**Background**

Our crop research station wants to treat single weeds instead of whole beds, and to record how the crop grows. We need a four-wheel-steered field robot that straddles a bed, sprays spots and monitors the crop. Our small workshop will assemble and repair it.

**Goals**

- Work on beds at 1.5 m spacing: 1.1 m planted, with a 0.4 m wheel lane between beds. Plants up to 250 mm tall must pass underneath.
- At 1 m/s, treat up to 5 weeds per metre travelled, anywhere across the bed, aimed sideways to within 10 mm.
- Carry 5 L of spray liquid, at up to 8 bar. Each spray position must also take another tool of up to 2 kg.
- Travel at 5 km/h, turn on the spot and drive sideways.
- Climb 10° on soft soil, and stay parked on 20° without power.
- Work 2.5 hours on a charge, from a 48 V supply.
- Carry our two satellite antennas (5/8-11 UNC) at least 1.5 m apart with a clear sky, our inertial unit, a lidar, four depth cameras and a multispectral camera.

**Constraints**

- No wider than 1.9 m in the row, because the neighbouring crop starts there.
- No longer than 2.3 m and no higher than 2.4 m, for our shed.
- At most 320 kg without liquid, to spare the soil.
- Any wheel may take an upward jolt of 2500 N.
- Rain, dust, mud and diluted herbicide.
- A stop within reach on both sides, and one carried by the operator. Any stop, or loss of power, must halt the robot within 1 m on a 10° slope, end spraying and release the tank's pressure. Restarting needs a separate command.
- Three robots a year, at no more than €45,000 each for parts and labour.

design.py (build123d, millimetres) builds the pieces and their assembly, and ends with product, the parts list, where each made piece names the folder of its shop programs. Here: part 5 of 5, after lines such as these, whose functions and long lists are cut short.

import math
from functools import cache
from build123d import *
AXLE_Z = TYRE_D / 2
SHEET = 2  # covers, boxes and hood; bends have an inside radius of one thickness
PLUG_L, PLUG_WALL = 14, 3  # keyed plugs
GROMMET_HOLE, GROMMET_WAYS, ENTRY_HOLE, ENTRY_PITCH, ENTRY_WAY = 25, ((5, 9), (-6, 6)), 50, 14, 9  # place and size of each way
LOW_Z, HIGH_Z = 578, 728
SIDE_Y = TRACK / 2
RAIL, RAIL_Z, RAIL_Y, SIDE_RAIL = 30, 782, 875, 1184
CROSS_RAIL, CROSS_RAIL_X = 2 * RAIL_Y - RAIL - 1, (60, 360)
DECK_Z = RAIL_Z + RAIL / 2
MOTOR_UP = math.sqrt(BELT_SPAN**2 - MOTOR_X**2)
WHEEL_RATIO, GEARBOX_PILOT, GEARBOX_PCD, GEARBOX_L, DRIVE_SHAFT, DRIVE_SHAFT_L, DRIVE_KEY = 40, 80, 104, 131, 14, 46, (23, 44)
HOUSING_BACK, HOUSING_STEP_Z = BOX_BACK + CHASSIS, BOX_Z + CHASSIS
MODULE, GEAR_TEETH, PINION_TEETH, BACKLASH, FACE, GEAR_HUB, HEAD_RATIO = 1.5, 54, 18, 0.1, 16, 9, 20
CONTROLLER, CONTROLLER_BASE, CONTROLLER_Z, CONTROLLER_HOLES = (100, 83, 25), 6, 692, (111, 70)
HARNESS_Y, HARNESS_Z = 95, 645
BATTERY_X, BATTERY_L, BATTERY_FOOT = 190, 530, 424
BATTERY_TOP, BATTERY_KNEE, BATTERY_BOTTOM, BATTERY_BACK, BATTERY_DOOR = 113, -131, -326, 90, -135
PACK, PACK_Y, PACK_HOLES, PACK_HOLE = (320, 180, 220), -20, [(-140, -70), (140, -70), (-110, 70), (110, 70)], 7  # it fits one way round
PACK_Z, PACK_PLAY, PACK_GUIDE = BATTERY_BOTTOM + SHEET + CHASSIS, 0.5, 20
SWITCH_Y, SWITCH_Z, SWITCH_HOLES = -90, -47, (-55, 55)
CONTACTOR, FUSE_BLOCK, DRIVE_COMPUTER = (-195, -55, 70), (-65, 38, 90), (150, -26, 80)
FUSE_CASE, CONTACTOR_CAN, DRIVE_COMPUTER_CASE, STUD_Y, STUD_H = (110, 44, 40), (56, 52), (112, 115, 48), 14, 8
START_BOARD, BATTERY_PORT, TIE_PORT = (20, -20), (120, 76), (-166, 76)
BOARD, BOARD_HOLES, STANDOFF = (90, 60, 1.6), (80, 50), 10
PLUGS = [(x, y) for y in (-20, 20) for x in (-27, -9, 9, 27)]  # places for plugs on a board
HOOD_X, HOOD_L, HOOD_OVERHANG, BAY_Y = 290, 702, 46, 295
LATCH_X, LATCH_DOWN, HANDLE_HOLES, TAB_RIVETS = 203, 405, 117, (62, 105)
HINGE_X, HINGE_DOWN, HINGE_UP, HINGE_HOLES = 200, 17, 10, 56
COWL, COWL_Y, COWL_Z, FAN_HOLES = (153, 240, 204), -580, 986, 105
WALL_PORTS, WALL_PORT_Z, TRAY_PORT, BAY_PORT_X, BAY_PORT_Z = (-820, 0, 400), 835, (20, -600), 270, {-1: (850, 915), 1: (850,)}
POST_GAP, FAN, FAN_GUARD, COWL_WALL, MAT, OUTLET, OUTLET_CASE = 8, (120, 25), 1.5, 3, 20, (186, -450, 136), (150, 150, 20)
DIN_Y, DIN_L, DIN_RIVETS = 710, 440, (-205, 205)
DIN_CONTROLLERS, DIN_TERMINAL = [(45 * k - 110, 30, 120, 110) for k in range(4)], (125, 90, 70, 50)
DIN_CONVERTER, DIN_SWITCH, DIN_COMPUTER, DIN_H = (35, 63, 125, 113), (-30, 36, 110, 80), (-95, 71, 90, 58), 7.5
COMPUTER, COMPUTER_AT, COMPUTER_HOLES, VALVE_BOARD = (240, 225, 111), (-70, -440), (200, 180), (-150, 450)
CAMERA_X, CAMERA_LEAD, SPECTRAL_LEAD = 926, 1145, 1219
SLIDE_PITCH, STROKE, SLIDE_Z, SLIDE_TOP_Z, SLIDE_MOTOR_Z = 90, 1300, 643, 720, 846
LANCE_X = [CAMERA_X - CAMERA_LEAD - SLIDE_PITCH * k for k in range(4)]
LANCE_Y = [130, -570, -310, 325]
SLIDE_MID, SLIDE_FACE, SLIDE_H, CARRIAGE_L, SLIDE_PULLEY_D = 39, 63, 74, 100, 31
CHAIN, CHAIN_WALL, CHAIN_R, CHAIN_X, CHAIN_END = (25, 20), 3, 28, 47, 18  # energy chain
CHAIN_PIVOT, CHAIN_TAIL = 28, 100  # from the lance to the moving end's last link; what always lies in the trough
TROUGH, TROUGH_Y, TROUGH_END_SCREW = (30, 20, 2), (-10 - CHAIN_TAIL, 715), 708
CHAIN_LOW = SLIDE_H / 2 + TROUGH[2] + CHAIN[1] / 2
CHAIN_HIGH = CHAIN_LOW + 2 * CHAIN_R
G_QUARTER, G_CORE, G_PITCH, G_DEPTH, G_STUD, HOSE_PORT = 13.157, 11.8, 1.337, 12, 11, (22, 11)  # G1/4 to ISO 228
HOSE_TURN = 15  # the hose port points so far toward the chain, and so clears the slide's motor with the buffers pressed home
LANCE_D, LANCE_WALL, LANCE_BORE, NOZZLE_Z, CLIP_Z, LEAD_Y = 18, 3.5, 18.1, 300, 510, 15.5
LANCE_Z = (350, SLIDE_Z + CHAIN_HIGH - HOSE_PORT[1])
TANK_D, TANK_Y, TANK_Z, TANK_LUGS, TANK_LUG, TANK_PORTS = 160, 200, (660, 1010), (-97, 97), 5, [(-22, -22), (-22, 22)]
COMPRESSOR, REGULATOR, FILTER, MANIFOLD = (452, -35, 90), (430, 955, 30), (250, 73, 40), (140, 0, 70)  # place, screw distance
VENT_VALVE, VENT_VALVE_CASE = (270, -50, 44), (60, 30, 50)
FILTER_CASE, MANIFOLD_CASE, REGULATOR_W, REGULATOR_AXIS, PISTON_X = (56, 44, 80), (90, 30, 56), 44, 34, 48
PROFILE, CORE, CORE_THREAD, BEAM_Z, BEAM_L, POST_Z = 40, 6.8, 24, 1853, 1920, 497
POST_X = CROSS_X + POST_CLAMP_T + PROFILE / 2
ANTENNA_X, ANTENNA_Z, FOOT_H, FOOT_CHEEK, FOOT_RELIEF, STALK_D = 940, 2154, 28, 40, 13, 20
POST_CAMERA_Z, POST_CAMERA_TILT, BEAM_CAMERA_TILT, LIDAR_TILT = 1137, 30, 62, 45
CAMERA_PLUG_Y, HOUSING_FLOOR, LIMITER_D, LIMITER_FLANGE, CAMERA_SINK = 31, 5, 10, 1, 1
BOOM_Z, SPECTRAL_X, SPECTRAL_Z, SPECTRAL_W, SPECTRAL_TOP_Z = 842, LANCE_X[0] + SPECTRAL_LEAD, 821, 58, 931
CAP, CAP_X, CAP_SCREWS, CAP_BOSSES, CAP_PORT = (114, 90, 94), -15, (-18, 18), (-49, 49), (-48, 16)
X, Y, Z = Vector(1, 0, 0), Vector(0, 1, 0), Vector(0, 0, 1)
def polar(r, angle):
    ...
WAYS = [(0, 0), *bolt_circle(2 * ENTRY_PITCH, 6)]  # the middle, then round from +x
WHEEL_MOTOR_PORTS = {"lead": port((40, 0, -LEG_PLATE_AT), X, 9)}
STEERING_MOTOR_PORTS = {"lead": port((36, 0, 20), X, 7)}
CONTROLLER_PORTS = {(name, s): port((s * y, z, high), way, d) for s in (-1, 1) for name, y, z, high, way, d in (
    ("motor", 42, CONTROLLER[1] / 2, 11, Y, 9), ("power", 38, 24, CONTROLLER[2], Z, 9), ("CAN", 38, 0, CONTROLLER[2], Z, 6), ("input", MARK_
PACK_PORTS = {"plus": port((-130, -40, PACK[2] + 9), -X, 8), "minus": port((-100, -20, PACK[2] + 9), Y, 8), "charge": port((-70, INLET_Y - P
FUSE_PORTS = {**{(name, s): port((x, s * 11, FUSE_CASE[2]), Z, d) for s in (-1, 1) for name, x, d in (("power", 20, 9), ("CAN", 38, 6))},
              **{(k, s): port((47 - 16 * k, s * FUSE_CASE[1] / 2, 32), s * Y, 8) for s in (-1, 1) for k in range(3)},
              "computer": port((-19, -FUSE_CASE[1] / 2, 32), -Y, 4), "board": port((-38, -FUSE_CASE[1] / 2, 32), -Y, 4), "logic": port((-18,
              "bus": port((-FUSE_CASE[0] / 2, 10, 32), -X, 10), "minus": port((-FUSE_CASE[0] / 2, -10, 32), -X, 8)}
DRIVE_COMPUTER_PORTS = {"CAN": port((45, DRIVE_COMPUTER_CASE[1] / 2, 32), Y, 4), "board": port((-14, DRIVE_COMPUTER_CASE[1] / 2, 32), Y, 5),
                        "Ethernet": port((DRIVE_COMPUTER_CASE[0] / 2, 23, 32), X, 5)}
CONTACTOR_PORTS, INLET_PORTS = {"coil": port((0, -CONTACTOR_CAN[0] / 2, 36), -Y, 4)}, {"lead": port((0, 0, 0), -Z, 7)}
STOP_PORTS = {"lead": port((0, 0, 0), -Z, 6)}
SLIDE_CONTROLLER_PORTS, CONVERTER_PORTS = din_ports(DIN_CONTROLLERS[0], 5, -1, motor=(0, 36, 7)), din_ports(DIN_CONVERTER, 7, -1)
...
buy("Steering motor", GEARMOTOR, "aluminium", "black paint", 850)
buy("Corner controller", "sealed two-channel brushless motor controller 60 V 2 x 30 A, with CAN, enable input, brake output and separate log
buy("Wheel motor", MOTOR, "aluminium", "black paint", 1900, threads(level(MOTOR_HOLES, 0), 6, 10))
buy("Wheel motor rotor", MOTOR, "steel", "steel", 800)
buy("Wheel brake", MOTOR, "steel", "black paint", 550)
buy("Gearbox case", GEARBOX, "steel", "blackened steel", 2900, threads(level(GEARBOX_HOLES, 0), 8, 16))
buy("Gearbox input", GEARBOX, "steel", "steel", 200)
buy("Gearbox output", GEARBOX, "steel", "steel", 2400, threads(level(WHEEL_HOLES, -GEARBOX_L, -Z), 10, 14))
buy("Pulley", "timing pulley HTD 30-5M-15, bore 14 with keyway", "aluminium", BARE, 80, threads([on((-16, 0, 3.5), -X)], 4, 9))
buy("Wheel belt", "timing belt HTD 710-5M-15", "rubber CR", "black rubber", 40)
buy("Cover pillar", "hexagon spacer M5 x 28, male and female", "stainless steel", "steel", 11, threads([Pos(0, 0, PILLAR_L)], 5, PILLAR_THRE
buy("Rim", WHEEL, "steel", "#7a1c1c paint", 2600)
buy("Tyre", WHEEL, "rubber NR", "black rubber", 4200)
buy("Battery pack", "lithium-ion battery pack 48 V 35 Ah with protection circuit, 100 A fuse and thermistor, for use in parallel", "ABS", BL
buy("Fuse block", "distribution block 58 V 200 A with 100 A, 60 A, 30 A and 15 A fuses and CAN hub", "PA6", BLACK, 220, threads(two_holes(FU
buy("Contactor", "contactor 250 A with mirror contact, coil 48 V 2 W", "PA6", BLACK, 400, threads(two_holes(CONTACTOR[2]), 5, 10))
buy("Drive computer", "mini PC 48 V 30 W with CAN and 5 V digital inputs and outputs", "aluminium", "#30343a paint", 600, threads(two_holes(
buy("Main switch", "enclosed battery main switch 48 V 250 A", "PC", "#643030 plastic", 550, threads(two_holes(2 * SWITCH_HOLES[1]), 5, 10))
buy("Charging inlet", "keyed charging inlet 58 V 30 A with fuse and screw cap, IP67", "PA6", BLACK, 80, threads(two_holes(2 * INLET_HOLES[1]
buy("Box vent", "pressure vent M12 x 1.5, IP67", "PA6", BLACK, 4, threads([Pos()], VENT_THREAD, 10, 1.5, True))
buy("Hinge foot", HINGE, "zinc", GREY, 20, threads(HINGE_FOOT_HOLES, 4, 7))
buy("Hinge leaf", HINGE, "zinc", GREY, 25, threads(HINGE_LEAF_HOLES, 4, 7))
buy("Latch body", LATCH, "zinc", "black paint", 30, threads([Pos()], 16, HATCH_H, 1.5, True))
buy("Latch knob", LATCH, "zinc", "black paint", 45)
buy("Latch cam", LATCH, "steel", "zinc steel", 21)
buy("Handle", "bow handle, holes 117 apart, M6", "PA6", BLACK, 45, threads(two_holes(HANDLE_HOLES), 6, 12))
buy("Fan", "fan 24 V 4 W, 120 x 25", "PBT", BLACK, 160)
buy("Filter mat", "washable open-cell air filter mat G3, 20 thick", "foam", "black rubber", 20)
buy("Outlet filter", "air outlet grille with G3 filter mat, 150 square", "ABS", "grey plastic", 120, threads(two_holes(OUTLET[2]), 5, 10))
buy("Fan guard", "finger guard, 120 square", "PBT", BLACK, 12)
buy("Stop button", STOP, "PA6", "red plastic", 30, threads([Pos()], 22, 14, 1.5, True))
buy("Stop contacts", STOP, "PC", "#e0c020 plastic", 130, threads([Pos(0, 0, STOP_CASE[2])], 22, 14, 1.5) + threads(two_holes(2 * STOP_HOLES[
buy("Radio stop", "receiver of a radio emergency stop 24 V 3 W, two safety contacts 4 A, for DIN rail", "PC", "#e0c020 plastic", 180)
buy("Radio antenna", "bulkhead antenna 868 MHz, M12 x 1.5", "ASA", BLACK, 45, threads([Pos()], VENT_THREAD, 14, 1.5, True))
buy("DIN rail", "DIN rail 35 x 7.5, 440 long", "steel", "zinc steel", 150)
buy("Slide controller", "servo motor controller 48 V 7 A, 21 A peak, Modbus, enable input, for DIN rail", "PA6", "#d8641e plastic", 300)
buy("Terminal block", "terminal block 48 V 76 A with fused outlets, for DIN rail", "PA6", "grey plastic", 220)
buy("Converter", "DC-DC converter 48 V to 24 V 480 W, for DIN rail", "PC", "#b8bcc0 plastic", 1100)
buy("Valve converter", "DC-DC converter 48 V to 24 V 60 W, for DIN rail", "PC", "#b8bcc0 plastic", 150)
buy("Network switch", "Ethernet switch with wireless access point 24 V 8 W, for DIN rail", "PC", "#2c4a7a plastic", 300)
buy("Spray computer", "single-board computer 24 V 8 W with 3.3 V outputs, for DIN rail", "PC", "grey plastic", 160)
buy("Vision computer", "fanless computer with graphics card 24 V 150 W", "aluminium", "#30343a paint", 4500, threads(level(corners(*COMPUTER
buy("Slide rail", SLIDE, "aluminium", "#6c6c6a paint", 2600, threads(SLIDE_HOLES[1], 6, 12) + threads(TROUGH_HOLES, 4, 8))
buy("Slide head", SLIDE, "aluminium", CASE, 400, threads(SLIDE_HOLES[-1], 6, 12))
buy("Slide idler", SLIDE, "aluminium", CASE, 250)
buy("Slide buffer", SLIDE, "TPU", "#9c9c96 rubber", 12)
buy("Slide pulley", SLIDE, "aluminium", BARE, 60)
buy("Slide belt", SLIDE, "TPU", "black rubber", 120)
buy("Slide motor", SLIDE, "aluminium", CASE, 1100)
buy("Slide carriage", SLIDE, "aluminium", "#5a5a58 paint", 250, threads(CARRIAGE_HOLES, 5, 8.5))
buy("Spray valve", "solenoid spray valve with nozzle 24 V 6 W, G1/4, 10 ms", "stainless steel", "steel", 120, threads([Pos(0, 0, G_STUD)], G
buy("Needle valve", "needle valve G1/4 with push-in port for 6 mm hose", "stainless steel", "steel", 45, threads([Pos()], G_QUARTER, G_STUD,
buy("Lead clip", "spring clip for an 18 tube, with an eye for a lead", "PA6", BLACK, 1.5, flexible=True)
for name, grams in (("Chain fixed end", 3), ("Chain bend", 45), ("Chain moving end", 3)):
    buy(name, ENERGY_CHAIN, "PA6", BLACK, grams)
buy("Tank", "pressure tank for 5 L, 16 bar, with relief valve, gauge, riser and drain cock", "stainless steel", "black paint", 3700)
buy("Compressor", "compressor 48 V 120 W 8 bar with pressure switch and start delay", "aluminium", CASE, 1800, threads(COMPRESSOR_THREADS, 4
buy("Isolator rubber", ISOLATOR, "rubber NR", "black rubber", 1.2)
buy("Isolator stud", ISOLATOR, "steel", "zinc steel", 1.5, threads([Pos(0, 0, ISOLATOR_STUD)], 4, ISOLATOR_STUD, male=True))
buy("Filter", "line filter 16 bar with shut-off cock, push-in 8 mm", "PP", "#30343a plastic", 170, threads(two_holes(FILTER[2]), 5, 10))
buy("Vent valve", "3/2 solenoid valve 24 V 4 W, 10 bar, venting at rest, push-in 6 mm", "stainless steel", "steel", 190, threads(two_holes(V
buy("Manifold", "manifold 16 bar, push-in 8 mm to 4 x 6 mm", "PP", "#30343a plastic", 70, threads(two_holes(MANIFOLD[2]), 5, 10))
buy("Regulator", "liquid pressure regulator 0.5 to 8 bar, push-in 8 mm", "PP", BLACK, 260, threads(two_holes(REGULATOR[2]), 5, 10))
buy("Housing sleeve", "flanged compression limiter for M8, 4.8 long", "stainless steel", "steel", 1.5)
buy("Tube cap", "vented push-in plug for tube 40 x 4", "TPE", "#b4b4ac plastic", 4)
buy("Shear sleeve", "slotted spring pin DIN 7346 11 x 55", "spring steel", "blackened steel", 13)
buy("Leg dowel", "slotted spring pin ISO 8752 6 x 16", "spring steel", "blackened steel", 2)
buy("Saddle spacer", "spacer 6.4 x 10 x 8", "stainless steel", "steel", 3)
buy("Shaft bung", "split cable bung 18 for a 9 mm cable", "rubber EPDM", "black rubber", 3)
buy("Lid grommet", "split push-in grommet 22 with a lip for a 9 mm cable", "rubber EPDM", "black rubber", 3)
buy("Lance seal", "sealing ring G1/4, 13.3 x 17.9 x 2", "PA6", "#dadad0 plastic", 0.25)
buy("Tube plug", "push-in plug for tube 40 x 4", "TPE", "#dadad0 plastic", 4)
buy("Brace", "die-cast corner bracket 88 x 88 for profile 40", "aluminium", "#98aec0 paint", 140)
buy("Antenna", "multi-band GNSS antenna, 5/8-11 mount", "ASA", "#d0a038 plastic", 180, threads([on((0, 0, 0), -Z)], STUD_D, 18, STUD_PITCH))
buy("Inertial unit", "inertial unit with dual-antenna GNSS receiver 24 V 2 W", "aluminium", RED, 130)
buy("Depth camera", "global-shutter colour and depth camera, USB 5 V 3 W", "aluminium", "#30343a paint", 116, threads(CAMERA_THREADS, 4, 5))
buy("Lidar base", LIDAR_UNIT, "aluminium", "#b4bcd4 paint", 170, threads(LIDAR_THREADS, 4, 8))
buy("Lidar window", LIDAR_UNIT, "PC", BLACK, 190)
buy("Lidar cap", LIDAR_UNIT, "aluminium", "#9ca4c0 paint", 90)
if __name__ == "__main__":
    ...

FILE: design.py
    buy("Spectral camera", "multispectral camera with lens 24 V 10 W", "aluminium", "black paint", 420, threads(SPECTRAL_THREADS, 4, 8))

    # ---- Bodies, joints and drives
    bodies, joints, couples, drives, stops, joins = {"frame": []}, [], [], [], [], []

    def hinge(name, carrier, at, axis, copies_, **more):
        bodies[name] = copies_
        joints.append({"name": name, "type": "hinge", "on": carrier, "moves": name, "at": point(at), "axis": axis, **more})

    def join(how, first, second):
        """Pairs the copies off; where one list is shorter, each of its copies takes several."""
        count = max(len(first), len(second))
        joins.extend([first[k * len(first) // count], second[k * len(second) // count], how] for k in range(count))

    def handed(piece, k):
        return [f"{piece} {'AB'[k % 2]}-{k // 2 + 1}"]

    for k, (name, corner) in enumerate(zip(CORNER_NAMES, CORNERS)):
        mine = lambda *names: share(k, 4, *names)
        leg, pinion, wheel, shaft, rotor = (f"{name} {what}" for what in ("steering", "pinion", "wheel", "gearbox input", "rotor"))
        pulleys, set_screws = mine("Pulley"), mine("Pulley set screw")
        hinge(leg, "frame", corner, [0, 0, 1], mine(
            "Steering shaft", "Shaft bung", "Bearing inner ring", "Gear key", "Steering gear", "Locknut", "Leg top", "Leg plate", "Leg gusset", "Leg dowel",
            "Flange screw", "Wheel motor", "Wheel brake", "Motor washer", "Motor screw", "Gearbox case", "Gearbox screw", "Wheel belt", "Leg gasket", "Cover pillar", "Belt cover band",
            "Belt cover", "Belt cover roof", "Belt cover screw", "Motor cover", "Motor cover screw"), range=[-180, 180])
        hinge(pinion, "frame", PINIONS[k], [0, 0, 1], mine("Steering pinion", "Gearhead output", "Pinion set screw", "Pinion bearing inner ring"))
        hinge(wheel, leg, corner * Pos(0, 0, AXLE_Z), [0, 1, 0], mine("Rim", "Tyre", "Gearbox output", "Wheel bolt"))
        hinge(shaft, leg, AXLES[k], [0, 1, 0], [*mine("Gearbox input"), pulleys[0], set_screws[0]])
        hinge(rotor, leg, MOTORS[k], [0, 1, 0], [*mine("Wheel motor rotor"), pulleys[1], set_screws[1]])
        couples += [{"follows": pinion, "drive": leg, "ratio": -GEAR_TEETH / PINION_TEETH, "between": mine("Steering pinion", "Steering gear")},
                    {"follows": shaft, "drive": wheel, "ratio": WHEEL_RATIO, "between": mine("Gearbox input", "Gearbox output"), "unit": True},
                    {"follows": rotor, "drive": shaft, "between": pulleys[::-1], "belt": mine("Wheel belt")[0]}]
        # Steering: 0.64 N m x 20 x 3 at 92%. Wheel: 1.6 N m x 40 at 93%.
        # Brake: 2 N m x 40 is 400 N a tyre. The four hold the robot on 30 degrees and stop it from 1.57 m/s in 0.3 m.
        drives += [{"joint": leg, "by": mine("Steering gearhead", "Gearhead output"), "rated": 35, "peak": 70, "speed": 300},
                   {"joint": wheel, "by": mine("Wheel motor", "Wheel motor rotor"), "rated": 59, "peak": 118, "speed": 450, "brake": True}]
        join("press", mine("Lip nut", "Controller nut", "Steering grommet"), handed("Steering back", k))
        join("glue", mine("Window gasket"), handed("Steering floor", k))
    for k, carriage in enumerate(CARRIAGES):
        name, mine = f"nozzle {k + 1}", lambda *names: share(k, 4, *names)
        bodies[name] = mine("Slide carriage", "Lance holder", "Holder screw", "Lance pinch screw", "Lance", "Lance seal", "Spray valve", "Needle valve",
                            "Lead clip", "Chain arm", "Arm screw", "Arm nut", "Chain moving end", "Moving end screw")
        travel = [s * STROKE / 2 - LANCE_Y[k] for s in (-1, 1)]
        joints.append({"name": name, "type": "slide", "on": "frame", "moves": name, "at": point(carriage, *GUIDES[0][:1]), "axis": [0, 1, 0], "range": travel})
        stops += [{"joint": name, "at": at, "between": [*mine("Slide carriage"), buffer]} for at, buffer in zip(travel, mine("Slide buffer")[::2])]
        # The chain's bend rolls along its trough at half the carriage's speed
        chain = f"chain {k + 1}"
        bodies[chain] = mine("Chain bend")
        joints.append({"name": chain, "type": "slide", "on": "frame", "moves": chain, "at": point(CHAIN_BENDS[k], CHAIN_X, 0, -CHAIN_R), "axis": [0, 1, 0], "range": [end / 2 for end in travel],
                       "lifts_off": True})
        couples.append({"follows": chain, "drive": name, "ratio": 0.5, "cable": True})
        # 0.64 N m on a pulley of 100 a turn.
        drives.append({"joint": name, "by": mine("Slide rail", "Slide carriage"), "rated": 40, "peak": 120, "speed": 5000})
    for k, side in enumerate(("right", "left")):  # a hatch weighs 4 N m on its hinges, which hold 12
        mine, latches = lambda *names: share(k, 2, *names), [f"{side} latch {n}" for n in (1, 2)]
        hinge(f"{side} hatch", "frame", HINGES[2 * k], way(SLOPES[k], -1, 0, 0),
              mine("Hatch", "Hatch side", "Earth tab", "Tab rivet", "Hinge leaf", "Hinge leaf screw", "Latch body", "Latch nut", "Handle", "Handle screw"),
              range=[0, 100], after={latch: 90 for latch in latches}, holds_by=share(2 * k, 4, "Hinge foot", "Hinge leaf"))
        for n, latch in enumerate(latches):
            hinge(latch, f"{side} hatch", LATCHES[2 * k + n], way(SLOPES[k], z=1 - 2 * n), share(2 * k + n, 4, "Latch knob", "Latch cam"),
                  range=[0, 90], holds_by=share(2 * k + n, 4, "Latch body", "Latch knob"))

    SHELLS, BACKS, TRAYS = every("Main box shell", "Second box shell"), every("Main box back", "Second box back"), every("Right tray", "Left tray")
    DIN_UNITS = [every("Slide controller") + ["Terminal block-1"], every("Converter", "Network switch", "Spray computer", "Radio stop", "Valve converter") + ["Terminal block-2"]]
    # Welds are TIG: 5 fillets on the legs, closed seams on covers, hatches and battery boxes, stitches and sealant in the hood. Gasket seats are dressed flat.
    # The door ribs are stitched on, with the door clamped flat.
    for first, second in (("Leg top", "Leg plate"), ("Leg top", "Leg gusset"), ("Leg plate", "Leg gusset"), ("Belt cover", "Belt cover band"),
                          ("Belt cover", "Belt cover roof"), ("Belt cover band", "Belt cover roof"), ("Steering cover", "Steering cheek"), ("Hatch", "Hatch side"),
                          ("Box door", "Door rib")):
        join("weld", every(first), every(second))
    for others in (BACKS, every("Box top"), every("Box collar"), every("Pack tray")):
        join("weld", SHELLS, others)
    join("weld", BACKS, every("Box top"))
    join("weld", TRAYS, every("Rear wall"))
    join("weld", TRAYS, every("Right front wall", "Left front wall"))
    for first, second in (("Lip seal", "Steering housing"), ("Bearing outer ring", "Steering housing"), ("Bearing inner ring", "Steering shaft"),
                          ("Lid dowel", "Steering housing"), ("Leg dowel", "Steering shaft"), ("Shaft bung", "Steering shaft"), ("Shear sleeve", "Corner clamp"),
                          ("Tube plug", "Lower cross tube"), ("Tube cap", "Upper cross tube"), ("Hanger nut", "Box top"), ("Arm nut", "Chain arm"),
                          ("Pinion bearing outer ring", "Steering housing"), ("Mount dowel", "Steering housing"),
                          ("Lid grommet", "Steering lid"), ("Filter mat", "Fan cowl")):
        join("press", every(first), every(second))
    join("press", every("Door nut"), [host for pair in zip(every("Box top"), SHELLS) for host in pair])
    join("press", every("Board standoff"), [BACKS[0], TRAYS[1]])
    join("press", every("Box grommet"), SHELLS)
    join("press", every("Box entry"), [BACKS[0], *BACKS])
    join("press", every("Hood grommet"), every("Rear wall") * len(WALL_PORTS) + [TRAYS[0]] * 3 + TRAYS[1:])
    for first, second in (("Leg gasket", "Leg plate"), ("Door gasket", "Box door"), ("Hatch gasket", "Hood"), ("Bay gasket", "Hood")):
        join("glue", every(first), every(second))
    for k in range(8):
        join("clamp", [f"Corner clamp-{k + 1}"], [f"{('Lower', 'Upper')[k % 2]} cross tube-{k // 4 + 1}"])
        join("clamp", [f"Socket cap-{k + 1}"], [f"{('Lower', 'Upper')[k % 2]} side tube-{1 + (k // 2 in (1, 2))}"])
        join("clamp", [f"Slide bracket-{k + 1}"], [f"Lower side tube-{k % 2 + 1}"])
    for first, second in (("Hanger", "Upper side tube"), ("Lance holder", "Lance"), ("Lead clip", "Lance")):
        join("clamp", every(first), every(second))
    for rail, units in zip(every("DIN rail"), DIN_UNITS):
        join("snap", units, [rail])

    # ---- Order of assembly
    def put(names, towards=None, travel=None, **more):
        return [{"put": names, **({"from": list(towards), "travel": travel} if towards is not None else {}), **more}]

    def fit(names, travel=None, axis=(0, 0, 1)):
        """Each copy comes in along an axis of its own: a screw along its shank."""
        steps = {}
        for name in names:
            place, piece = copy_of(name)
            steps.setdefault((tuple(way(place, *axis)), travel or round(piece.bounding_box().size.Z) + 15), []).append(name)
        return [step for (towards, far), some in steps.items() for step in put(some, towards, far)]

    def group(name, steps, towards, travel):
        return [{"group": name, "steps": steps}, *put([f"@{name}"], towards, travel)]

    def corner_steps(k):
        name, corner, mine = CORNER_NAMES[k], CORNERS[k], lambda *names: share(k, 4, *names)
        ahead, behind, outboard, inboard = (way(corner, *v) for v in ((1, 0, 0), (-1, 0, 0), (0, HANDS[k], 0), (0, -HANDS[k], 0)))
        low, high = zip(mine("Bearing outer ring"), mine("Bearing inner ring"))
        lid = [*put(mine("Steering lid")), *put(mine("Steering gearhead", "Gearhead output", "Steering motor"), Z, 60), *fit(mine("Gearhead screw"), 150),
               *put(mine("Steering pinion"), -Z, 40), *fit(mine("Pinion set screw")), *fit(mine("Home sensor")), *fit(mine("Sensor nut"), 30),
               *put(mine("Lid grommet"), Z, 20)]
        back = [*put(handed("Steering back", k)), *fit(mine("Lip nut", "Controller nut")), *put(mine("Steering grommet"), behind, 15),
                *put(mine("Mount frame"), behind, 20), *fit(mine("Bar top screw"))]
        cover = [*put(mine("Steering cover")), *put(mine("Steering cheek")[:1], way(corner, 0, -1, 0), 20), *put(mine("Steering cheek")[1:], way(corner, 0, 1, 0), 20)]
        belt_cover = [*put(mine("Belt cover")), *put(mine("Belt cover band"), inboard, 20), *put(mine("Belt cover roof"), Z, 20)]
        belt_drive = [*put(mine("Pulley")), *put(mine("Wheel belt"), in_place="wound")]  # the belt goes on together with its flanged pulleys
        leg = [*put(mine("Leg top")), *put(mine("Leg plate"), -Z, 20), *put(mine("Leg gusset"), inboard, 150)]
        return [*put(mine("Steering housing")), *put(list(low), Z, 110), *put(mine("Cup spacer"), Z, 100), *put(list(high), Z, 70), *put(mine("Circlip"), Z, 50),
                *put(mine("Pinion bearing outer ring", "Pinion bearing inner ring"), Z, 50), *put(mine("Mount dowel"), behind, 30),
                *put(mine("Lip seal"), -Z, 30), *group(f"{name} shaft", put(mine("Steering shaft")) + put(mine("Leg dowel"), -Z, 20), -Z, 130),
                *put(mine("Gear key"), path=[way(corner, 6, 0, 0), [0, 0, 50]]), *put(mine("Steering gear"), Z, 50),
                *put(mine("Locknut"), Z, 30), *put(mine("Lid dowel"), Z, 20), *group(f"{name} gearmotor", lid, Z, 50), *fit(mine("Lid screw")),
                *group(f"{name} back", back, behind, 130), *fit(mine("Bar screw")), *put(handed("Steering floor", k), ahead, 160), *fit(mine("Floor screw")),
                *put(mine("Window gasket"), ahead, 20), *put(mine("Corner controller"), path=[way(corner, 6, 0, 0), [0, 0, 170]]), *fit(mine("Controller screw")),
                *group(f"{name} cover", cover, Z, 260), *fit(mine("Lip screw")),
                *group(f"{name} leg", leg, -Z, 30), *fit(mine("Flange screw")), *put(mine("Shaft bung"), -Z, 20),
                *put(mine("Wheel motor", "Wheel motor rotor", "Wheel brake"), inboard, 200), *fit(mine("Motor washer")), *fit(mine("Motor screw")),
                *put(mine("Gearbox case", "Gearbox input", "Gearbox output"), inboard, 200), *fit(mine("Gearbox screw")),
                *group(f"{name} belt drive", belt_drive, outboard, 50), *fit(mine("Pulley set screw")),
                *put(mine("Leg gasket"), outboard, 50), *fit(mine("Cover pillar")),
                *group(f"{name} belt cover", belt_cover, outboard, 60), *fit(mine("Belt cover screw")),
                *put(mine("Motor cover"), inboard, 160), *fit(mine("Motor cover screw")), *put(mine("Rim", "Tyre"), inboard, 200), *fit(mine("Wheel bolt"), 70)]

    def box_steps(k):
        mine, door, inward = lambda *names: share(k, 2, *names), way(BOXES[k], 0, -1, 0), way(BOXES[k], 0, 1, 0)
        inlet = [*put(every("Charging inlet"), -X, 30), *fit(every("Inlet screw"))]
        units = [*put(every("Contactor", "Drive computer"), door, 260), *fit(share(0, 2, "Board standoff"), 15, (0, 0, -1)), *put(every("Start-up board"), door, 260),
                 *fit(share(0, 2, "Board screw")), *put(every("Main switch"), -X, 30), *fit(every("Switch screw"))] if k == 0 else inlet
        screws, entries = (every(piece)[count:] if k else every(piece)[:count] for piece, count in (("Box unit screw", 6), ("Box entry", 2)))
        return [*put([SHELLS[k]]), *put(mine("Pack tray"), door, 240), *put([BACKS[k]], inward, 20), *put(mine("Box top"), Z, 20), *fit(mine("Box collar")),
                *fit(mine("Collar seal")), *fit(mine("Door nut", "Hanger nut")), *fit(mine("Box grommet") + entries), *fit(mine("Box vent")), *fit(mine("Vent nut")),
                *put(mine("Fuse block"), door, 260), *units, *fit(screws), *put(mine("Battery pack"), door, 240), *fit(mine("Pack screw")),
                *group(f"door {k + 1}", put(mine("Box door")) + put(mine("Door rib"), inward, 50) + put(mine("Door gasket"), inward, 50), door, 50), *fit(mine("Door screw"))]

    def slide_steps(k):
        mine, screws = lambda *names: share(k, 4, *names), every("Slide screw")[4 * k:4 * k + 4]
        lance = [*put(mine("Lance holder")), *put(mine("Lance"), Z, 350), *fit(mine("Lance pinch screw")), *fit(mine("Lance seal")),
                 *put(mine("Lead clip"), -Z, 180), *put(mine("Spray valve"), -Z, 20), *put(mine("Needle valve"), Z, 20),
                 *group(f"chain arm {k + 1}", put(mine("Chain arm")) + fit(mine("Arm nut")), -X, 90), *fit(mine("Arm screw"))]
        return [*put(mine("Slide rail", "Slide head", "Slide idler", "Slide buffer", "Slide pulley", "Slide belt", "Slide motor", "Slide carriage")),
                *put(mine("Slide bracket"), X, 20), *fit(screws), *put(mine("Chain trough"), Z, 20), *fit(mine("Trough screw")),
                *group(f"lance {k + 1}", lance, -X, 90), *fit(mine("Holder screw")),
                *put(mine("Chain fixed end", "Chain bend", "Chain moving end"), Z, 40), *fit(mine("Fixed end screw", "Moving end screw"))]

    def hatch_steps(k):
        mine, out = lambda *names: share(k, 2, *names), way(SLOPES[k])
        hinges = [step for n in (2 * k, 2 * k + 1) for step in put(share(n, 4, "Hinge foot", "Hinge leaf"), way(SLOPES[k], 0, 1, 0), 20)]
        latches = [step for n in (2 * k, 2 * k + 1) for step in put(share(n, 4, "Latch body", "Latch knob"), out, 40)]
        sides = [step for side, s in zip(mine("Hatch side"), (-1, 1)) for step in put([side], way(HATCHES[k], s, 0, 0), 20)]
        steps = [*put(mine("Hatch")), *sides, *fit(mine("Earth tab")), *fit(mine("Tab rivet")), *hinges, *fit(mine("Hinge leaf screw")), *latches, *fit(mine("Latch nut"), 35),
                 *put(mine("Handle"), out, 20), *fit(mine("Handle screw"))]
        return [*put(mine("Hatch gasket"), out, 20), *group(f"hatch {k + 1}", steps, out, 40), *fit(mine("Hinge foot screw")), *fit(mine("Latch cam"), 20, (0, 0, -1))]

    def pivot_steps(k, carried):
        """A tongue with what it carries goes into its fork."""
        tongue = [*carried, *put([f"Pivot tongue-{k + 1}"], way(ARMS[k], z=-1), 30), *fit([f"Tongue screw-{k + 1}"], 90)]
        return [*fit([f"Pivot fork-{k + 1}"], 30), *fit([f"Fork screw-{k + 1}" if k < 4 else "Core screw-1"], 90),
                *group(f"pivot {k + 1}", tongue, way(ARMS[k]), 70), *fit([f"Pivot bolt-{k + 1}"])]

    def camera_steps(k):
        return [*fit([f"Depth camera-{k + 1}"], 50), *fit(share(k, 4, "Camera screw"))]

    def housed_camera(k):
        return [*put([every("Camera housing", "Beam camera housing")[k]]), *fit([f"Housing sleeve-{k + 1}"], 60), *fit([f"Housing nut-{k}"], 60), *camera_steps(k)]

    def socket_steps(upper):
        """The clamps of one level go onto the side tubes' ends."""
        clamps, caps, sleeves = (every(piece)[upper::2] for piece in ("Corner clamp", "Socket cap", "Shear sleeve"))
        screws = [screw for k in range(upper, 8, 2) for screw in share(k, 8, "Socket screw")]
        return [*fit(clamps, 70, (1, 0, 0)), *fit(caps), *fit(sleeves), *fit(screws)]

    DECK_NUTS, UNIT_SCREWS = every("Deck nut"), every("Spectral screw")
    upper_deck = [*put(every("Upper side tube")), *put(["Hanger-2", "Hanger-3"], X, 200), *put(["Hanger-1", "Hanger-4"], -X, 560),
                  *socket_steps(1), *put(every("Upper cross tube"), Y, 1800),
                  *fit(every("Tube cap")), *put(every("Saddle"), Z, 20),
                  *group("side rails", [*put(every("Side rail")), *put(every("Saddle nut")[0:4:2], -X, 40), *put(every("Saddle nut")[1:4:2], X, 40)], Z, 30)]
    for k, rail in enumerate(every("Cross rail")):
        nuts = sorted((n for n in DECK_NUTS + every("Saddle nut")[4:] if abs(copy_of(n)[0].position.X - CROSS_RAIL_X[k]) < RAIL), key=lambda n: copy_of(n)[0].position.Y)
        upper_deck += group(f"cross rail {k + 1}", put([rail]) + [step for nut in nuts for step in put([nut], Y, CROSS_RAIL)], Z, 30)
    upper_deck += fit(every("Saddle spacer"), 50) + fit(every("Saddle screw"), 80)
    compressor = put(every("Compressor")) + [step for k in range(4) for step in put(share(k, 4, "Isolator rubber", "Isolator stud"), -Z, 20)]
    pump = [*put(every("Pump plate")), *put(every("Filter", "Manifold", "Vent valve"), Z, 20), *put(every("Regulator"), Z, 80), *fit(every("Pump unit screw")),
            *group("compressor", compressor, Z, 20), *fit(every("Isolator nut"))]
    hood_base = [*put(every("Rear wall")), *put(TRAYS, X, 40), *put(every("Right front wall", "Left front wall"), X, 40), *fit(every("Hood grommet")),
                 *(step for k in range(2) for step in put(share(k, 2, "Stop button", "Stop contacts"), -X, 30)), *fit(every("Stop screw"), 50),
                 *fit(share(1, 2, "Board standoff"), 15, (0, 0, -1)), *put(every("DIN rail"), Z, 20), *fit(every("Rail rivet")), *put(DIN_UNITS[0] + DIN_UNITS[1], Z, 20),
                 *put(every("Vision computer"), Z, 20), *fit(every("Computer screw")), *put(every("Valve board"), Z, 20), *fit(share(1, 2, "Board screw")),
                 *put(every("Fan cowl"), -X, 20), *put(every("Fan"), path=[[30, 0, 0], [0, 0, 380]]), *put(every("Fan guard"), X, 20), *fit(every("Fan screw")),
                 *put(every("Filter mat"), -Z, 30), *put(every("Outlet filter"), Z, 20), *fit(every("Outlet screw")),
                 *fit(every("Radio antenna")), *fit(every("Antenna nut"))]
    beam = [*put(every("Beam")), *put(every("IMU nut"), X, BEAM_L), *put(["Brace nut-2", "Foot nut-1"], X, 320), *put(["Fork nut-4"], X, 50), *put(["Brace nut-4", "Foot nut-2"], -X, 320),
            *put(every("IMU plate"), Z, 20), *fit(every("IMU plate screw")), *put(every("Inertial unit"), Z, 20), *fit(every("IMU screw"), 50),
            *put(every("Antenna foot"), Z, 50), *fit(every("Foot screw")), *put(every("Antenna stalk"), Z, 40), *put(every("Antenna"), Z, 30)]
    boom = [*put(every("Boom")), *put(["Fork nut-5"], X, 70), *put(["Camera housing-1"], -Z, 20), *fit(["Housing sleeve-1"], 60), *fit(["Housing screw-1"], 70), *camera_steps(0),
            *put(every("End plate"), X, 20), *fit(["Core screw-2"]), *put(every("Spectral camera"), X, 30), *fit(UNIT_SCREWS[:2]),
            *put(every("Camera cap"), Z, 20), *fit(UNIT_SCREWS[2:], 110), *put(every("Camera cap lid"), Z, 20), *fit(every("Cap screw"), 40)]
    lidar = [*put(every("Lidar bracket")), *put(every("Lidar base", "Lidar window", "Lidar cap"), way(LIDAR), 40), *fit(every("Lidar screw"))]

    order = put(every("Lower side tube"))
    for k in range(2):
        order += group(f"battery box {k + 1}", box_steps(k), X, 680)
    for k in range(4):
        order += group(f"slide {k + 1}", slide_steps(k), -X, 450) + fit(share(k, 4, "Bracket pinch screw"))
    order += [*socket_steps(0), *put(every("Lower cross tube"), Y, 1650), *fit(every("Tube plug")),
              *put(every("Column"), Z, 20), *fit(every("Column washer")[::2]), *fit(every("Column screw")[::2]), *group("upper deck", upper_deck, Z, 200),
              *fit(every("Column washer")[1::2]), *fit(every("Column screw")[1::2]), *fit(every("Pinch screw", "Hanger screw", "Hanger pinch screw"))]
    # The corner bolts go in only snug, to draw the ears onto the mount frames. Then the pinch screws are tightened, with the legs turned outward,
    # and the corner bolts last: once tight, they lock the ears' jaws
    for k, name in enumerate(CORNER_NAMES):
        order += group(f"{name} corner", corner_steps(k), way(CORNERS[k], 1, 0, 0), 300) + fit(share(k, 4, "Corner washer")) + fit(share(k, 4, "Corner bolt"))
    order += [*put(every("Tank"), Z, 160), *fit(every("Tank screw")), *group("pump plate", pump, Z, 30), *fit(every("Pump plate screw")),
              *group("hood base", hood_base, Z, 250), *fit(every("Tray screw")),
              *group("hood", put(every("Hood")) + fit(every("Bay gasket")) + hatch_steps(0) + hatch_steps(1), Z, 520), *fit(every("Hood rivet"))]
    for k, (end, nuts) in enumerate(zip(ENDS, (["Fork nut-1", "Fork nut-2", "Brace nut-1"], ["Fork nut-3", "Brace nut-3"]))):
        post = put([f"Post-{k + 1}"]) + [step for nut in share(k, 2, "Post nut") + nuts for step in put([nut], Z, BEAM_Z - POST_Z)]
        clamps = share(k, 2, "Post clamp")
        order += [*put(clamps[::2], way(end, 1, 0, 0), 30), *put(clamps[1::2], way(end, -1, 0, 0), 22), *group(f"post {k + 1}", post, way(end, 1, 0, 0), 60), *fit(share(k, 2, "Post screw"), 62)]
    order += [*group("beam", beam, Z, 30), *fit(every("Brace"), 30, (1, 0, -1)), *fit(every("Brace screw")),
              *pivot_steps(0, boom), *pivot_steps(1, housed_camera(1)), *pivot_steps(2, housed_camera(2)), *pivot_steps(3, lidar), *pivot_steps(4, housed_camera(3))]

    # ---- Cables and hoses
    # 48 V supply, 200 A: both packs (100 A fuse each) in parallel by 16 mm2 ties, then the main switch. The charging inlet feeds both.
    # 48 V motor bus, 185 A peak: from the main switch through the contactor (25 mm2) to the main fuse block, and by a tie (100 A) to the second.
    #   Fuse block to each corner controller: 2 x 4 mm2, 30 A. Channel 1 runs the wheel motor (21 A peak) and lifts its brake (0.2 A),
    #   channel 2 the steering motor (9 A peak); phases, brake, Hall sensors and encoder share one cable each.
    #   Main fuse block to the right terminal block: 2 x 10 mm2, 60 A. It feeds four slide controllers, each with one cable to its motor
    #   (4.5 A at 10 m/s2, 13 A peak), encoder and home switch; the compressor (2.5 A); and by the trunk the valve converter.
    # 48 V logic, 15 A, from the contactor's live stud through the main fuse block: start-up board, drive computer, converter, and by each
    #   CAN lead a corner controller's logic and home sensor. The encoders count on through a stop, and the angles are stored at switch-off.
    # 24 V, 20 A, from the converter through the left terminal block: network switch, spray computer, radio stop, and by the trunk, with
    #   Modbus: vision computer, fan, lidar, inertial unit, spectral camera (9 A in all).
    # 24 V, 2.5 A, from the valve converter: valve board, with five MOSFETs for the spray valves (0.25 A each) and the vent valve (0.17 A).
    # 5 V, 0.9 A, from each USB port of the vision computer: four depth cameras.
    # Two stop buttons and the radio stop, whose sender the operator carries, lie in series in two loops. One feeds the contactor's coil.
    #   The other is the enable line of all eight controllers, and feeds the brake outputs. A stop, a flat pack or the main switch
    #   so applies the four brakes, shuts the spray valves and vents the tank.
    #   The start-up board closes the contactor again only on a command of the drive computer, after it has seen the mirror contact
    #   open and has charged the bus through 47 ohms (1.2 A).
    # Spray: compressor, vent valve, tank with its air cushion, filter, regulator, manifold, needle valve, lance, solenoid valve with nozzle.
    # The bundles are tied to rails, walls and tubes every 150; the ties aren't drawn
    cables, PLAIN, PLUS, MINUS, EARTH, HOSE = [], "#a4a49e plastic", "red rubber", "black rubber", "#8cb428 plastic", "#a8bccc plastic"

    def cable(d, *route, finish=PLAIN):
        """Straight runs with bends of 3.2 diameters. A body's name in the route carries the points after it."""
        body, marks = "frame", []
        for step in route:
            if isinstance(step, str):
                body = step
            else:
                marks.append((body, Vector(step)))
        ways = [(b - a).normalized() for (_, a), (_, b) in zip(marks, marks[1:])]
        through = [(*marks[0], ways[0])]
        for (body, at), before, after in zip(marks[1:], ways, ways[1:]):
            reach = 3.2 * d * math.tan(math.radians(before.get_angle(after)) / 2)
            through += [(body, at - before * reach, before), (body, at + after * reach, after)]
        through.append((*marks[-1], ways[-1]))
        cables.append({"d": d, "finish": finish, "through": [[body, point(Pos(at)), way(Pos(), *heading)] for body, at, heading in through]})

    def within(place, *points):
        return [point(place, *p) for p in points]

    def plug(board, k, up):
        """From a board's plug straight up."""
        return within(BOARDS[board] * Pos(*PLUGS[k], STANDOFF + BOARD[2]), (0, 0, 0), (0, 0, up))

    def out(unit, socket, beyond=0):
        """The end of a unit's plug, and a point so far straight on from it."""
        at = copy_of(unit)[0] * socket[0]
        return [point(at, z=PLUG_L + z) for z in (0, beyond)][:2 if beyond else 1]

    def into(unit, socket, beyond=0):
        return out(unit, socket, beyond)[::-1]

    # In the corners
    FUSE_X, BOX_WALL, BOX_END = FUSE_BLOCK[0], BATTERY_BACK - SHEET, BATTERY_L / 2 - 30
    for k, (name, corner, hand) in enumerate(zip(CORNER_NAMES, CORNERS, HANDS)):
        second_box, controller = k in (1, 2), f"Corner controller-{k + 1}"
        box, fuses, face = BOXES[second_box], f"Fuse block-{1 + second_box}", HOUSING_BACK + CONTROLLER[2] + PLUG_L
        for what, (inward, d), turn in zip(("power", "CAN"), GROMMET_WAYS, (18, 36)):
            y, start = HARNESS_Y - inward, FUSE_PORTS[what, hand]
            cable(d, *out(fuses, start, BOX_WALL - FUSE_CASE[2] - PLUG_L + y), point(box, -hand * BOX_END, -y, HARNESS_Z - LOW_Z),
                  point(corner, turn, hand * y, HARNESS_Z), *into(controller, CONTROLLER_PORTS[what, hand], turn - face))
        cable(7, *out(f"Steering motor-{k + 1}", STEERING_MOTOR_PORTS["lead"], 26), point(corner, 20, hand * 76, 772), *into(controller, CONTROLLER_PORTS["motor", hand], 24.5))
        top = out(controller, CONTROLLER_PORTS["motor", -hand], 30)
        cable(9, *top, point(corner, 0, 0, top[1][2]), f"{name} steering", point(corner, 0, 0, AXLE_Z + MOTOR_UP),
              *into(f"Wheel motor-{k + 1}", WHEEL_MOTOR_PORTS["lead"]), finish=MINUS)  # loose cores in a sleeve, which twist in the hollow shaft
        cable(3, point(copy_of(f"Home sensor-{k + 1}")[0], z=30), *into(controller, CONTROLLER_PORTS["input", 1], -face))

    # In the battery boxes
    main, second = BOXES
    MAIN_FUSES, SECOND_FUSES = every("Fuse block")
    STUD_IN, STUD_OUT = ([(CONTACTOR[0] + x, y, CONTACTOR[1]) for y in (-10, BOX_WALL - CONTACTOR_CAN[1] - STUD_H)] for x in (-STUD_Y, STUD_Y))
    LEAD_PLANE, PACK_TOP, SWITCH_WALL = BOX_WALL - 32, PACK_Z + PACK[2] + 9, -BATTERY_L / 2
    at_switch = lambda y, z, *xs: within(main, *((x, SWITCH_Y + y, SWITCH_Z + z) for x in xs))
    for pack, fuses in zip(every("Battery pack"), every("Fuse block")):
        cable(8, *out(pack, PACK_PORTS["minus"], 20), *into(fuses, FUSE_PORTS["minus"], FUSE_BLOCK[1] - FUSE_CASE[0] / 2 - PLUG_L - PACK_TOP), finish=MINUS)
    cable(8, *out("Battery pack-1", PACK_PORTS["plus"], 16), *at_switch(-7, -4, -235, SWITCH_WALL), finish=PLUS)
    cable(10, *at_switch(7, -4, SWITCH_WALL, STUD_IN[0][0]), *within(main, *STUD_IN), finish=PLUS)
    cable(10, *within(main, *STUD_OUT[::-1], (FUSE_X - 10, -10, -64)), *into(MAIN_FUSES, FUSE_PORTS["bus"], 33), finish=PLUS)
    cable(5, *within(main, *((STUD_IN[0][0], 32, z) for z in (CONTACTOR[1] + 7, 20))), *into(MAIN_FUSES, FUSE_PORTS["logic"], 29), finish=PLUS)
    cable(4, *plug(0, 4, 22.4), *into(MAIN_FUSES, FUSE_PORTS["board"]))
    cable(4, *plug(0, 0, 36.4), *within(main, (START_BOARD[0] + PLUGS[0][0], 42, -78), (-110, 42, -78)), *into("Contactor-1", CONTACTOR_PORTS["coil"], 12))
    cable(5, *plug(0, 3, 22.4), *into("Drive computer-1", DRIVE_COMPUTER_PORTS["board"]))
    cable(4, *out("Drive computer-1", DRIVE_COMPUTER_PORTS["CAN"]), *into(MAIN_FUSES, FUSE_PORTS["computer"]))
    cable(7, *out("Battery pack-2", PACK_PORTS["charge"], 116), *into("Charging inlet-1", INLET_PORTS["lead"], 100))

    # Between the boxes, along the rear cross rail: bus, minus, CAN with logic and enable, and the second pack's plus. a, b: a way of the entry
    def tie(a, b):
        x, z, y = BATTERY_X + TIE_PORT[0] + a, LOW_Z + TIE_PORT[1] + b, SIDE_Y - BATTERY_BACK - 50 + b
        return [(x, -y, z), (x, -y, 770 + b), (x, y, 770 + b), (x, y, z)]

    for k, (d, finish) in enumerate(((8, PLUS), (8, MINUS), (6, PLAIN))):
        a, b = WAYS[(2, 1, 6)[k]]
        x, z = TIE_PORT[0] + a, TIE_PORT[1] + b
        cable(d, *out(MAIN_FUSES, FUSE_PORTS[k, 1], 4), point(main, x, LEAD_PLANE, z), *tie(a, b), point(second, -x, LEAD_PLANE, z),
              *into(SECOND_FUSES, FUSE_PORTS[k, -1], 4), finish=finish)
    x, z = TIE_PORT[0] - ENTRY_PITCH, TIE_PORT[1]
    cable(8, *at_switch(0, 8, SWITCH_WALL, -235), *within(main, (x, -72, SWITCH_Z + 8), (x, -72, z)), *tie(*WAYS[4]),
          *within(second, (-x, -45, z), (-x, -45, -35), (-172, -45, -35)), *into("Battery pack-2", PACK_PORTS["plus"], 28), finish=PLUS)

    # From the main box to the right bay: the slides' plus and minus, logic supply, stop loops, Ethernet
    (BACK_X, BACK_Z), BAY_X, UNIT_Z = BATTERY_PORT, HOOD_X + BAY_PORT_X, DECK_Z + SHEET + DIN_H
    TERMINAL_X, TERMINAL_TOP, TERMINAL_IN = HOOD_X + DIN_TERMINAL[0], UNIT_Z + DIN_TERMINAL[3], DIN_Y - DIN_TERMINAL[2] / 2
    to_tray = lambda a, b, z: [(BATTERY_X + BACK_X + a, TRAY_PORT[1] - b, h) for h in (LOW_Z + BACK_Z + b, z)]
    to_terminal = lambda a, b, x, z: [*to_tray(a, b, z), (TERMINAL_X + x, TRAY_PORT[1] - b, z), (TERMINAL_X + x, -TERMINAL_IN, z)]
    for k, (d, finish, x, z) in enumerate(((7, PLUS, -37, 840), (7, MINUS, -24, 848), (8, PLAIN, -8, 848))):
        a, b = WAYS[3 + k]
        cable(d, *out(MAIN_FUSES, FUSE_PORTS[k, -1], 20), point(main, BACK_X + a, LEAD_PLANE, BACK_Z + b), *to_terminal(a, b, x, z), finish=finish)
    cable(4, *plug(0, 7, 36.4), *within(main, *((x, 42, BACK_Z) for x in (START_BOARD[0] + PLUGS[7][0], BACK_X))), *to_terminal(0, 0, -24, 822))
    a, b = WAYS[6]
    end = into("Vision computer-1", VISION_PORTS["drive"])
    cable(5, *out("Drive computer-1", DRIVE_COMPUTER_PORTS["Ethernet"]), point(main, BACK_X + a, LEAD_PLANE, BACK_Z + b), *to_tray(a, b, end[0][2]), *end)

    # In the hood
    def jumpers(side, units):
        """From a terminal block over to each unit on its rail, the nearest first."""
        for k, (unit, ports) in enumerate(units):
            x, over, end = TERMINAL_X - 37 + 10 * k, UNIT_Z + 152 + 9 * k, into(unit, ports["supply"])
            cable(ports["supply"][1], (x, side * DIN_Y, TERMINAL_TOP), (x, side * DIN_Y, over), (*end[0][:2], over), *end)

    def level_run(d, start, *points, end):
        """At the height of its start."""
        cable(d, *start, *((x, y, start[-1][2]) for x, y in points), *end)

    jumpers(-1, [(unit, SLIDE_CONTROLLER_PORTS) for unit in every("Slide controller")[::-1]])
    jumpers(1, zip(every("Converter", "Network switch", "Spray computer", "Radio stop", "Valve converter"),
                   (CONVERTER_PORTS, SWITCH_PORTS, SPRAY_COMPUTER_PORTS, RADIO_PORTS, VALVE_SUPPLY_PORTS)))
    (LOW_PORT, HIGH_PORT), PC, TERMINAL_END = BAY_PORT_Z[-1], "Vision computer-1", TERMINAL_X + DIN_TERMINAL[1] / 2
    cable(5, *out("Network switch-1", SWITCH_PORTS["spray"], 20), *into("Spray computer-1", SPRAY_COMPUTER_PORTS["switch"], 30))
    cable(5, *plug(1, 6, 26.4), *into("Spray computer-1", SPRAY_COMPUTER_PORTS["board"], 50))
    cable(4, *plug(1, 4, 26.4), *into("Valve converter-1", VALVE_SUPPLY_PORTS["board"]))
    start, end = out("Radio stop-1", RADIO_PORTS["antenna"]), point(RADIO_AT, z=-14)
    cable(3, *start, (start[0][0], end[1], start[0][2]), (start[0][0], *end[1:]), end)
    level_run(9, [(TERMINAL_END, DIN_Y, LOW_PORT)], *((BAY_X + ENTRY_PITCH, s * DIN_Y) for s in (1, -1)), end=[(TERMINAL_END, -DIN_Y, LOW_PORT)])  # the trunk
    level_run(5, out("Network switch-1", SWITCH_PORTS["vision"], 80), *((BAY_X - ENTRY_PITCH, y) for y in (561, COMPUTER_AT[1] - 95)), end=into(PC, VISION_PORTS["Ethernet"]))
    level_run(6, [(TERMINAL_X + 35, -TERMINAL_IN, LOW_PORT)], (TERMINAL_X + 35, -630), (BAY_X, -630), (BAY_X, -260),
              end=[(BAY_X, -200, 825), (BAY_X, -90, 825), (345, -90, 825), *into("Compressor-1", COMPRESSOR_PORTS["lead"], 23)])
    a, b = WAYS[5]
    level_run(3.5, plug(1, 7, LOW_PORT + b - DECK_Z - STANDOFF - BOARD[2]), (BAY_X + a, VALVE_BOARD[1] + PLUGS[7][1]), (BAY_X + a, 30), (330, 30),
              end=into("Vent valve-1", VENT_VALVE_PORTS["lead"], 16))
    level_run(6, [(TERMINAL_X + 10, -TERMINAL_IN, 822)], (TERMINAL_X + 10, COMPUTER_AT[1] - 100), end=into(PC, VISION_PORTS["supply"]))
    cable(3, (TERMINAL_X + 35, 20 - DIN_Y, TERMINAL_TOP), (TERMINAL_X + 35, 20 - DIN_Y, COWL_Z), (0, 20 - DIN_Y, COWL_Z), (0, COWL_Y - FAN[0] / 2, COWL_Z))
    for side, stop in zip((-1, 1), every("Stop contacts")):
        y = side * (DIN_Y + 25)
        cable(6, (TERMINAL_X + 25, y, TERMINAL_TOP), (TERMINAL_X + 25, y, 1000), (90, y, 1000), *into(stop, STOP_PORTS["lead"], 25))
    for side, hatch, slope in zip(("right", "left"), HATCHES, SLOPES):
        screw = (HINGE_HOLES / 2 - HINGE_X, -HINGE_DOWN)
        cable(3, *within(slope, (*screw, -4), (*screw, -45)), f"{side} hatch", *within(hatch, (0, 150, 60), (0, 150, 15), (0, TAB_RIVETS[1] + 17, 15)), finish=EARTH)

    # To the slides: along the rear wall and the right upper tube, down between the motors, along each rail and through its energy chain.
    HOSE_X, LEAD_X, ON_RAIL, BUNDLE_Z = CHAIN_X + 3, CHAIN_X - 6, SLIDE_H / 2 + 3.5, 772
    ROUND_BEND = [polar(CHAIN_R / math.cos(math.pi / 8), 45 * n - 67.5) for n in range(4)]
    for k, (x, slide, carriage, bend) in enumerate(zip(LANCE_X, SLIDES, CARRIAGES, CHAIN_BENDS)):
        (a, b), nozzle, chain = WAYS[(6, 2, 5, 3)[k]], f"nozzle {k + 1}", f"chain {k + 1}"
        z, lane, motor = WALL_PORT_Z + b, -734 - 7 * k, copy_of(f"Slide motor-{k + 1}")[0]

        def to_carriage(entry, behind, high, across):
            """From an entry in the rear wall to the chain's moving end."""
            return [(behind, entry + a, z), (behind, entry - 100, high), (behind, lane, high), (x + 77, lane, high), (x + 68, -645, high - 84),
                    *within(slide, (across, -590, ON_RAIL), (across, TROUGH_Y[0] - 60, ON_RAIL), (across, TROUGH_Y[0] - 10, CHAIN_LOW)),
                    chain, *within(bend, *((across, *p) for p in ROUND_BEND)), nozzle]

        start, aside = out(f"Slide controller-{k + 1}", SLIDE_CONTROLLER_PORTS["motor"], 24 + 8 * k), -758 - 11 * k
        socket = point(motor, *SLIDE_MOTOR_SOCKET)
        cable(7, *start, (110, *start[1][1:]), *((u, WALL_PORTS[0] + a, z) for u in (20, -32)), (-100, aside, socket[2]), (socket[0], aside, socket[2]), socket)
        cable(6, (MANIFOLD[0] - MANIFOLD_CASE[0] / 2, a, z), *to_carriage(WALL_PORTS[1], 7 * k - 69, BUNDLE_Z, HOSE_X),
              *within(carriage, (HOSE_X, HOSE_X * math.tan(math.radians(HOSE_TURN)), CHAIN_HIGH), (*polar(HOSE_PORT[0], HOSE_TURN), CHAIN_HIGH)), finish=HOSE)
        cable(3.5, *plug(1, k, z - DECK_Z - STANDOFF - BOARD[2]), (70, WALL_PORTS[2] + a, z), *to_carriage(WALL_PORTS[2], 4 * k - 42, BUNDLE_Z + 8, LEAD_X),
              *within(carriage, (LEAD_X, 14, CHAIN_HIGH), (0, 14, CHAIN_HIGH), (-15, 6, CHAIN_HIGH), (-15, 6, -50), (-12, LEAD_Y, -75), (0, LEAD_Y, -100),
                      (0, LEAD_Y, LANCE_Z[0] - 12 - SLIDE_Z)))
        cable(CHAIN[1], point(slide, CHAIN_X, CHAIN_PIVOT - CHAIN_TAIL, CHAIN_LOW), chain, point(bend, CHAIN_X, -CHAIN_TAIL, -CHAIN_R), finish=BLACK)
        cable(CHAIN[1], chain, point(bend, CHAIN_X, 0, CHAIN_R), nozzle, point(carriage, CHAIN_X, CHAIN_PIVOT, CHAIN_HIGH), finish=BLACK)

    # Air to the tank, and liquid from it
    OVER_TANK, PISTON, REGULATED = TANK_Z[1] + 70, COMPRESSOR[0] + PISTON_X, (REGULATOR[0], PUMP_POST_Y - REGULATOR_AXIS)
    inlet, riser = (within(TANK, *((*at, z - RAIL_Z) for z in (TANK_Z[1] + 20, top))) for at, top in zip(TANK_PORTS, (OVER_TANK + 20, OVER_TANK)))

    vent = lambda s, z: [(VENT_VALVE[0] + s * 15, VENT_VALVE[1], h) for h in (PLATE_Z + VENT_VALVE_CASE[2], z)]
    cable(6, *((PISTON, COMPRESSOR[1] - y, COMPRESSOR_Z + 77) for y in (19, 50)), *vent(1, 895)[::-1], finish=HOSE)
    cable(6, *vent(-1, OVER_TANK + 20), *inlet[::-1], finish=HOSE)
    cable(8, *riser, (*FILTER[:2], OVER_TANK), (*FILTER[:2], PLATE_Z + FILTER_CASE[2]), finish=HOSE)
    cable(8, (FILTER[0] + FILTER_CASE[0] / 2, FILTER[1], 830), (*REGULATED, 830), (*REGULATED, REGULATOR[1] - REGULATOR_W / 2), finish=HOSE)
    cable(8, (*REGULATED, REGULATOR[1] + REGULATOR_W / 2), (*REGULATED, 1010), (*MANIFOLD[:2], 1010), (*MANIFOLD[:2], PLATE_Z + MANIFOLD_CASE[2]), finish=HOSE)

    # To the sensors: tied to the left faces of posts, beam and boom
    TIED, BEAM_TOP, REAR_X = PROFILE / 2 + 3.5, BEAM_Z + PROFILE + 2.5, 26 - POST_X

    def to_gantry(socket, entry_z, way_, z):
        """From the vision computer through a way of an entry to the front post's left, at the height z."""
        (a, b), start = WAYS[way_], out(PC, VISION_PORTS[socket], 20)
        return [*start, (BAY_X + a, start[0][1], entry_z + b), (BAY_X + a, 45 - BAY_Y, entry_z + b), (BAY_X + a, TIED, z)]

    def up_post(socket, way_, lane, x, top):
        z = HIGH_PORT + 8 * lane
        return [*to_gantry(socket, HIGH_PORT, way_, z), (POST_X + x, TIED, z), (POST_X + x, TIED, top)]

    to_camera = lambda k, beyond=33: into(f"Depth camera-{k + 1}", CAMERA_PORTS["lead"], beyond)
    end = to_camera(0, 19)
    cable(4, *to_gantry("boom", LOW_PORT, 6, end[0][2]), (CAMERA_X - 60, TIED, end[0][2]), *end)
    z = BOOM_Z + PROFILE / 2
    cable(5, *to_gantry("spectral", LOW_PORT, 2, z), *within(SPECTRAL, (CAP_PORT[0], TIED, z - SPECTRAL_Z), (*CAP_PORT, 80), (*CAP_PORT, 170)),
          *into("Spectral camera-1", SPECTRAL_PORTS["lead"], 170 - SPECTRAL_H - PLUG_L))
    cable(4, *up_post("front", 6, -2, 14, POST_CAMERA_Z), *to_camera(1))
    cable(4, *up_post("beam", 5, 0, 1, BEAM_MID + 6), (BEAM_L / 2, TIED, BEAM_MID + 6), *to_camera(3))
    cable(6, *up_post("lidar", 1, -1, 8, BEAM_MID - 6), (ANTENNA_X - 90, TIED, BEAM_MID - 6), *into("Lidar base-1", LIDAR_PORTS["lead"], 30))
    end = into("Inertial unit-1", IMU_PORTS["lead"], 17)
    cable(5, *up_post("inertial", 0, 1, -6, BEAM_MID), (50, TIED, BEAM_MID), (*end[0][:2], BEAM_MID), *end)
    cable(4, *up_post("rear", 4, 2, -12, BEAM_MID - 10), (REAR_X, TIED, BEAM_MID - 10), *((REAR_X, y, POST_CAMERA_Z + 43) for y in (TIED, -CAMERA_PLUG_Y)), *to_camera(2))
    for s, end, antenna in zip((1, -1), ENDS, every("Antenna")):
        foot, stalk = ANTENNA_X - 30, ANTENNA_X - STALK_D / 2 - 2.5
        cable(4, *out("Inertial unit-1", IMU_PORTS[s], 12), *within(end, (90, 12, BEAM_TOP), (foot, 12, BEAM_TOP), (foot, 12, BEAM_TOP + 35), (stalk, 0, BEAM_TOP + 55),
                                                                    (stalk, 0, ANTENNA_Z - 70)), *into(antenna, ANTENNA_PORTS["lead"], 20))

    WHEELS = [f"{name} wheel" for name in CORNER_NAMES]
    aim = lambda *ys: {f"nozzle {k + 1}": y - LANCE_Y[k] for k, y in enumerate(ys)}
    steer = lambda angle: {f"{name} steering": angle for name in CORNER_NAMES}
    product = {
        "name": "Field robot for spot spraying and crop monitoring",
        "yearly": 3,
        "pieces": pieces, "bodies": bodies, "joins": joins, "joints": joints, "stops": stops, "couples": couples, "drives": drives,
        "tools": [{"on": f"Spray valve-{k + 1}", "at": point(at, z=NOZZLE_Z - SLIDE_Z), "payload_kg": 2} for k, at in enumerate(CARRIAGES)],
        "rolls": {"along": [1, 0, 0], "wheels": [list(pair) for pair in zip(WHEELS, every("Tyre"))]},
        "cables": cables, "order": order,
        "show": [{"move": {"roll": 500, **aim(-500, 100, 450, -350)}, "seconds": 1.2},
                 {"move": {"roll": 1000, **aim(550, -600, -200, 500)}, "seconds": 1.2},
                 {"move": {"roll": 1500, **aim(-300, 400, 250, -100)}, "seconds": 1.2},
                 {"move": steer(90), "seconds": 1}, {"move": steer(-90), "seconds": 1.2}, {"move": steer(0), "seconds": 0.8}],
        "carries": [{"on": ["Tank-1"], "newtons": 50}],
        "spec": {"grams": 270000,
                 "size": [2040, None, 2170], "volts": 48,
                 "loads": [{"in": "Lance-1", "bar": 8}, {"on": "Tyre-1", "newtons": 2500, "way": [0, 0, 1]}],
                 "flows": [{"of": "water", "bar": 8, "bore": 1.5, "in": point(at, *polar(HOSE_PORT[0] - 2, HOSE_TURN), LANCE_Z[1] + HOSE_PORT[1] - SLIDE_Z),
                            "out": point(at, z=NOZZLE_Z + 2 - SLIDE_Z)} for at in CARRIAGES]},
    }
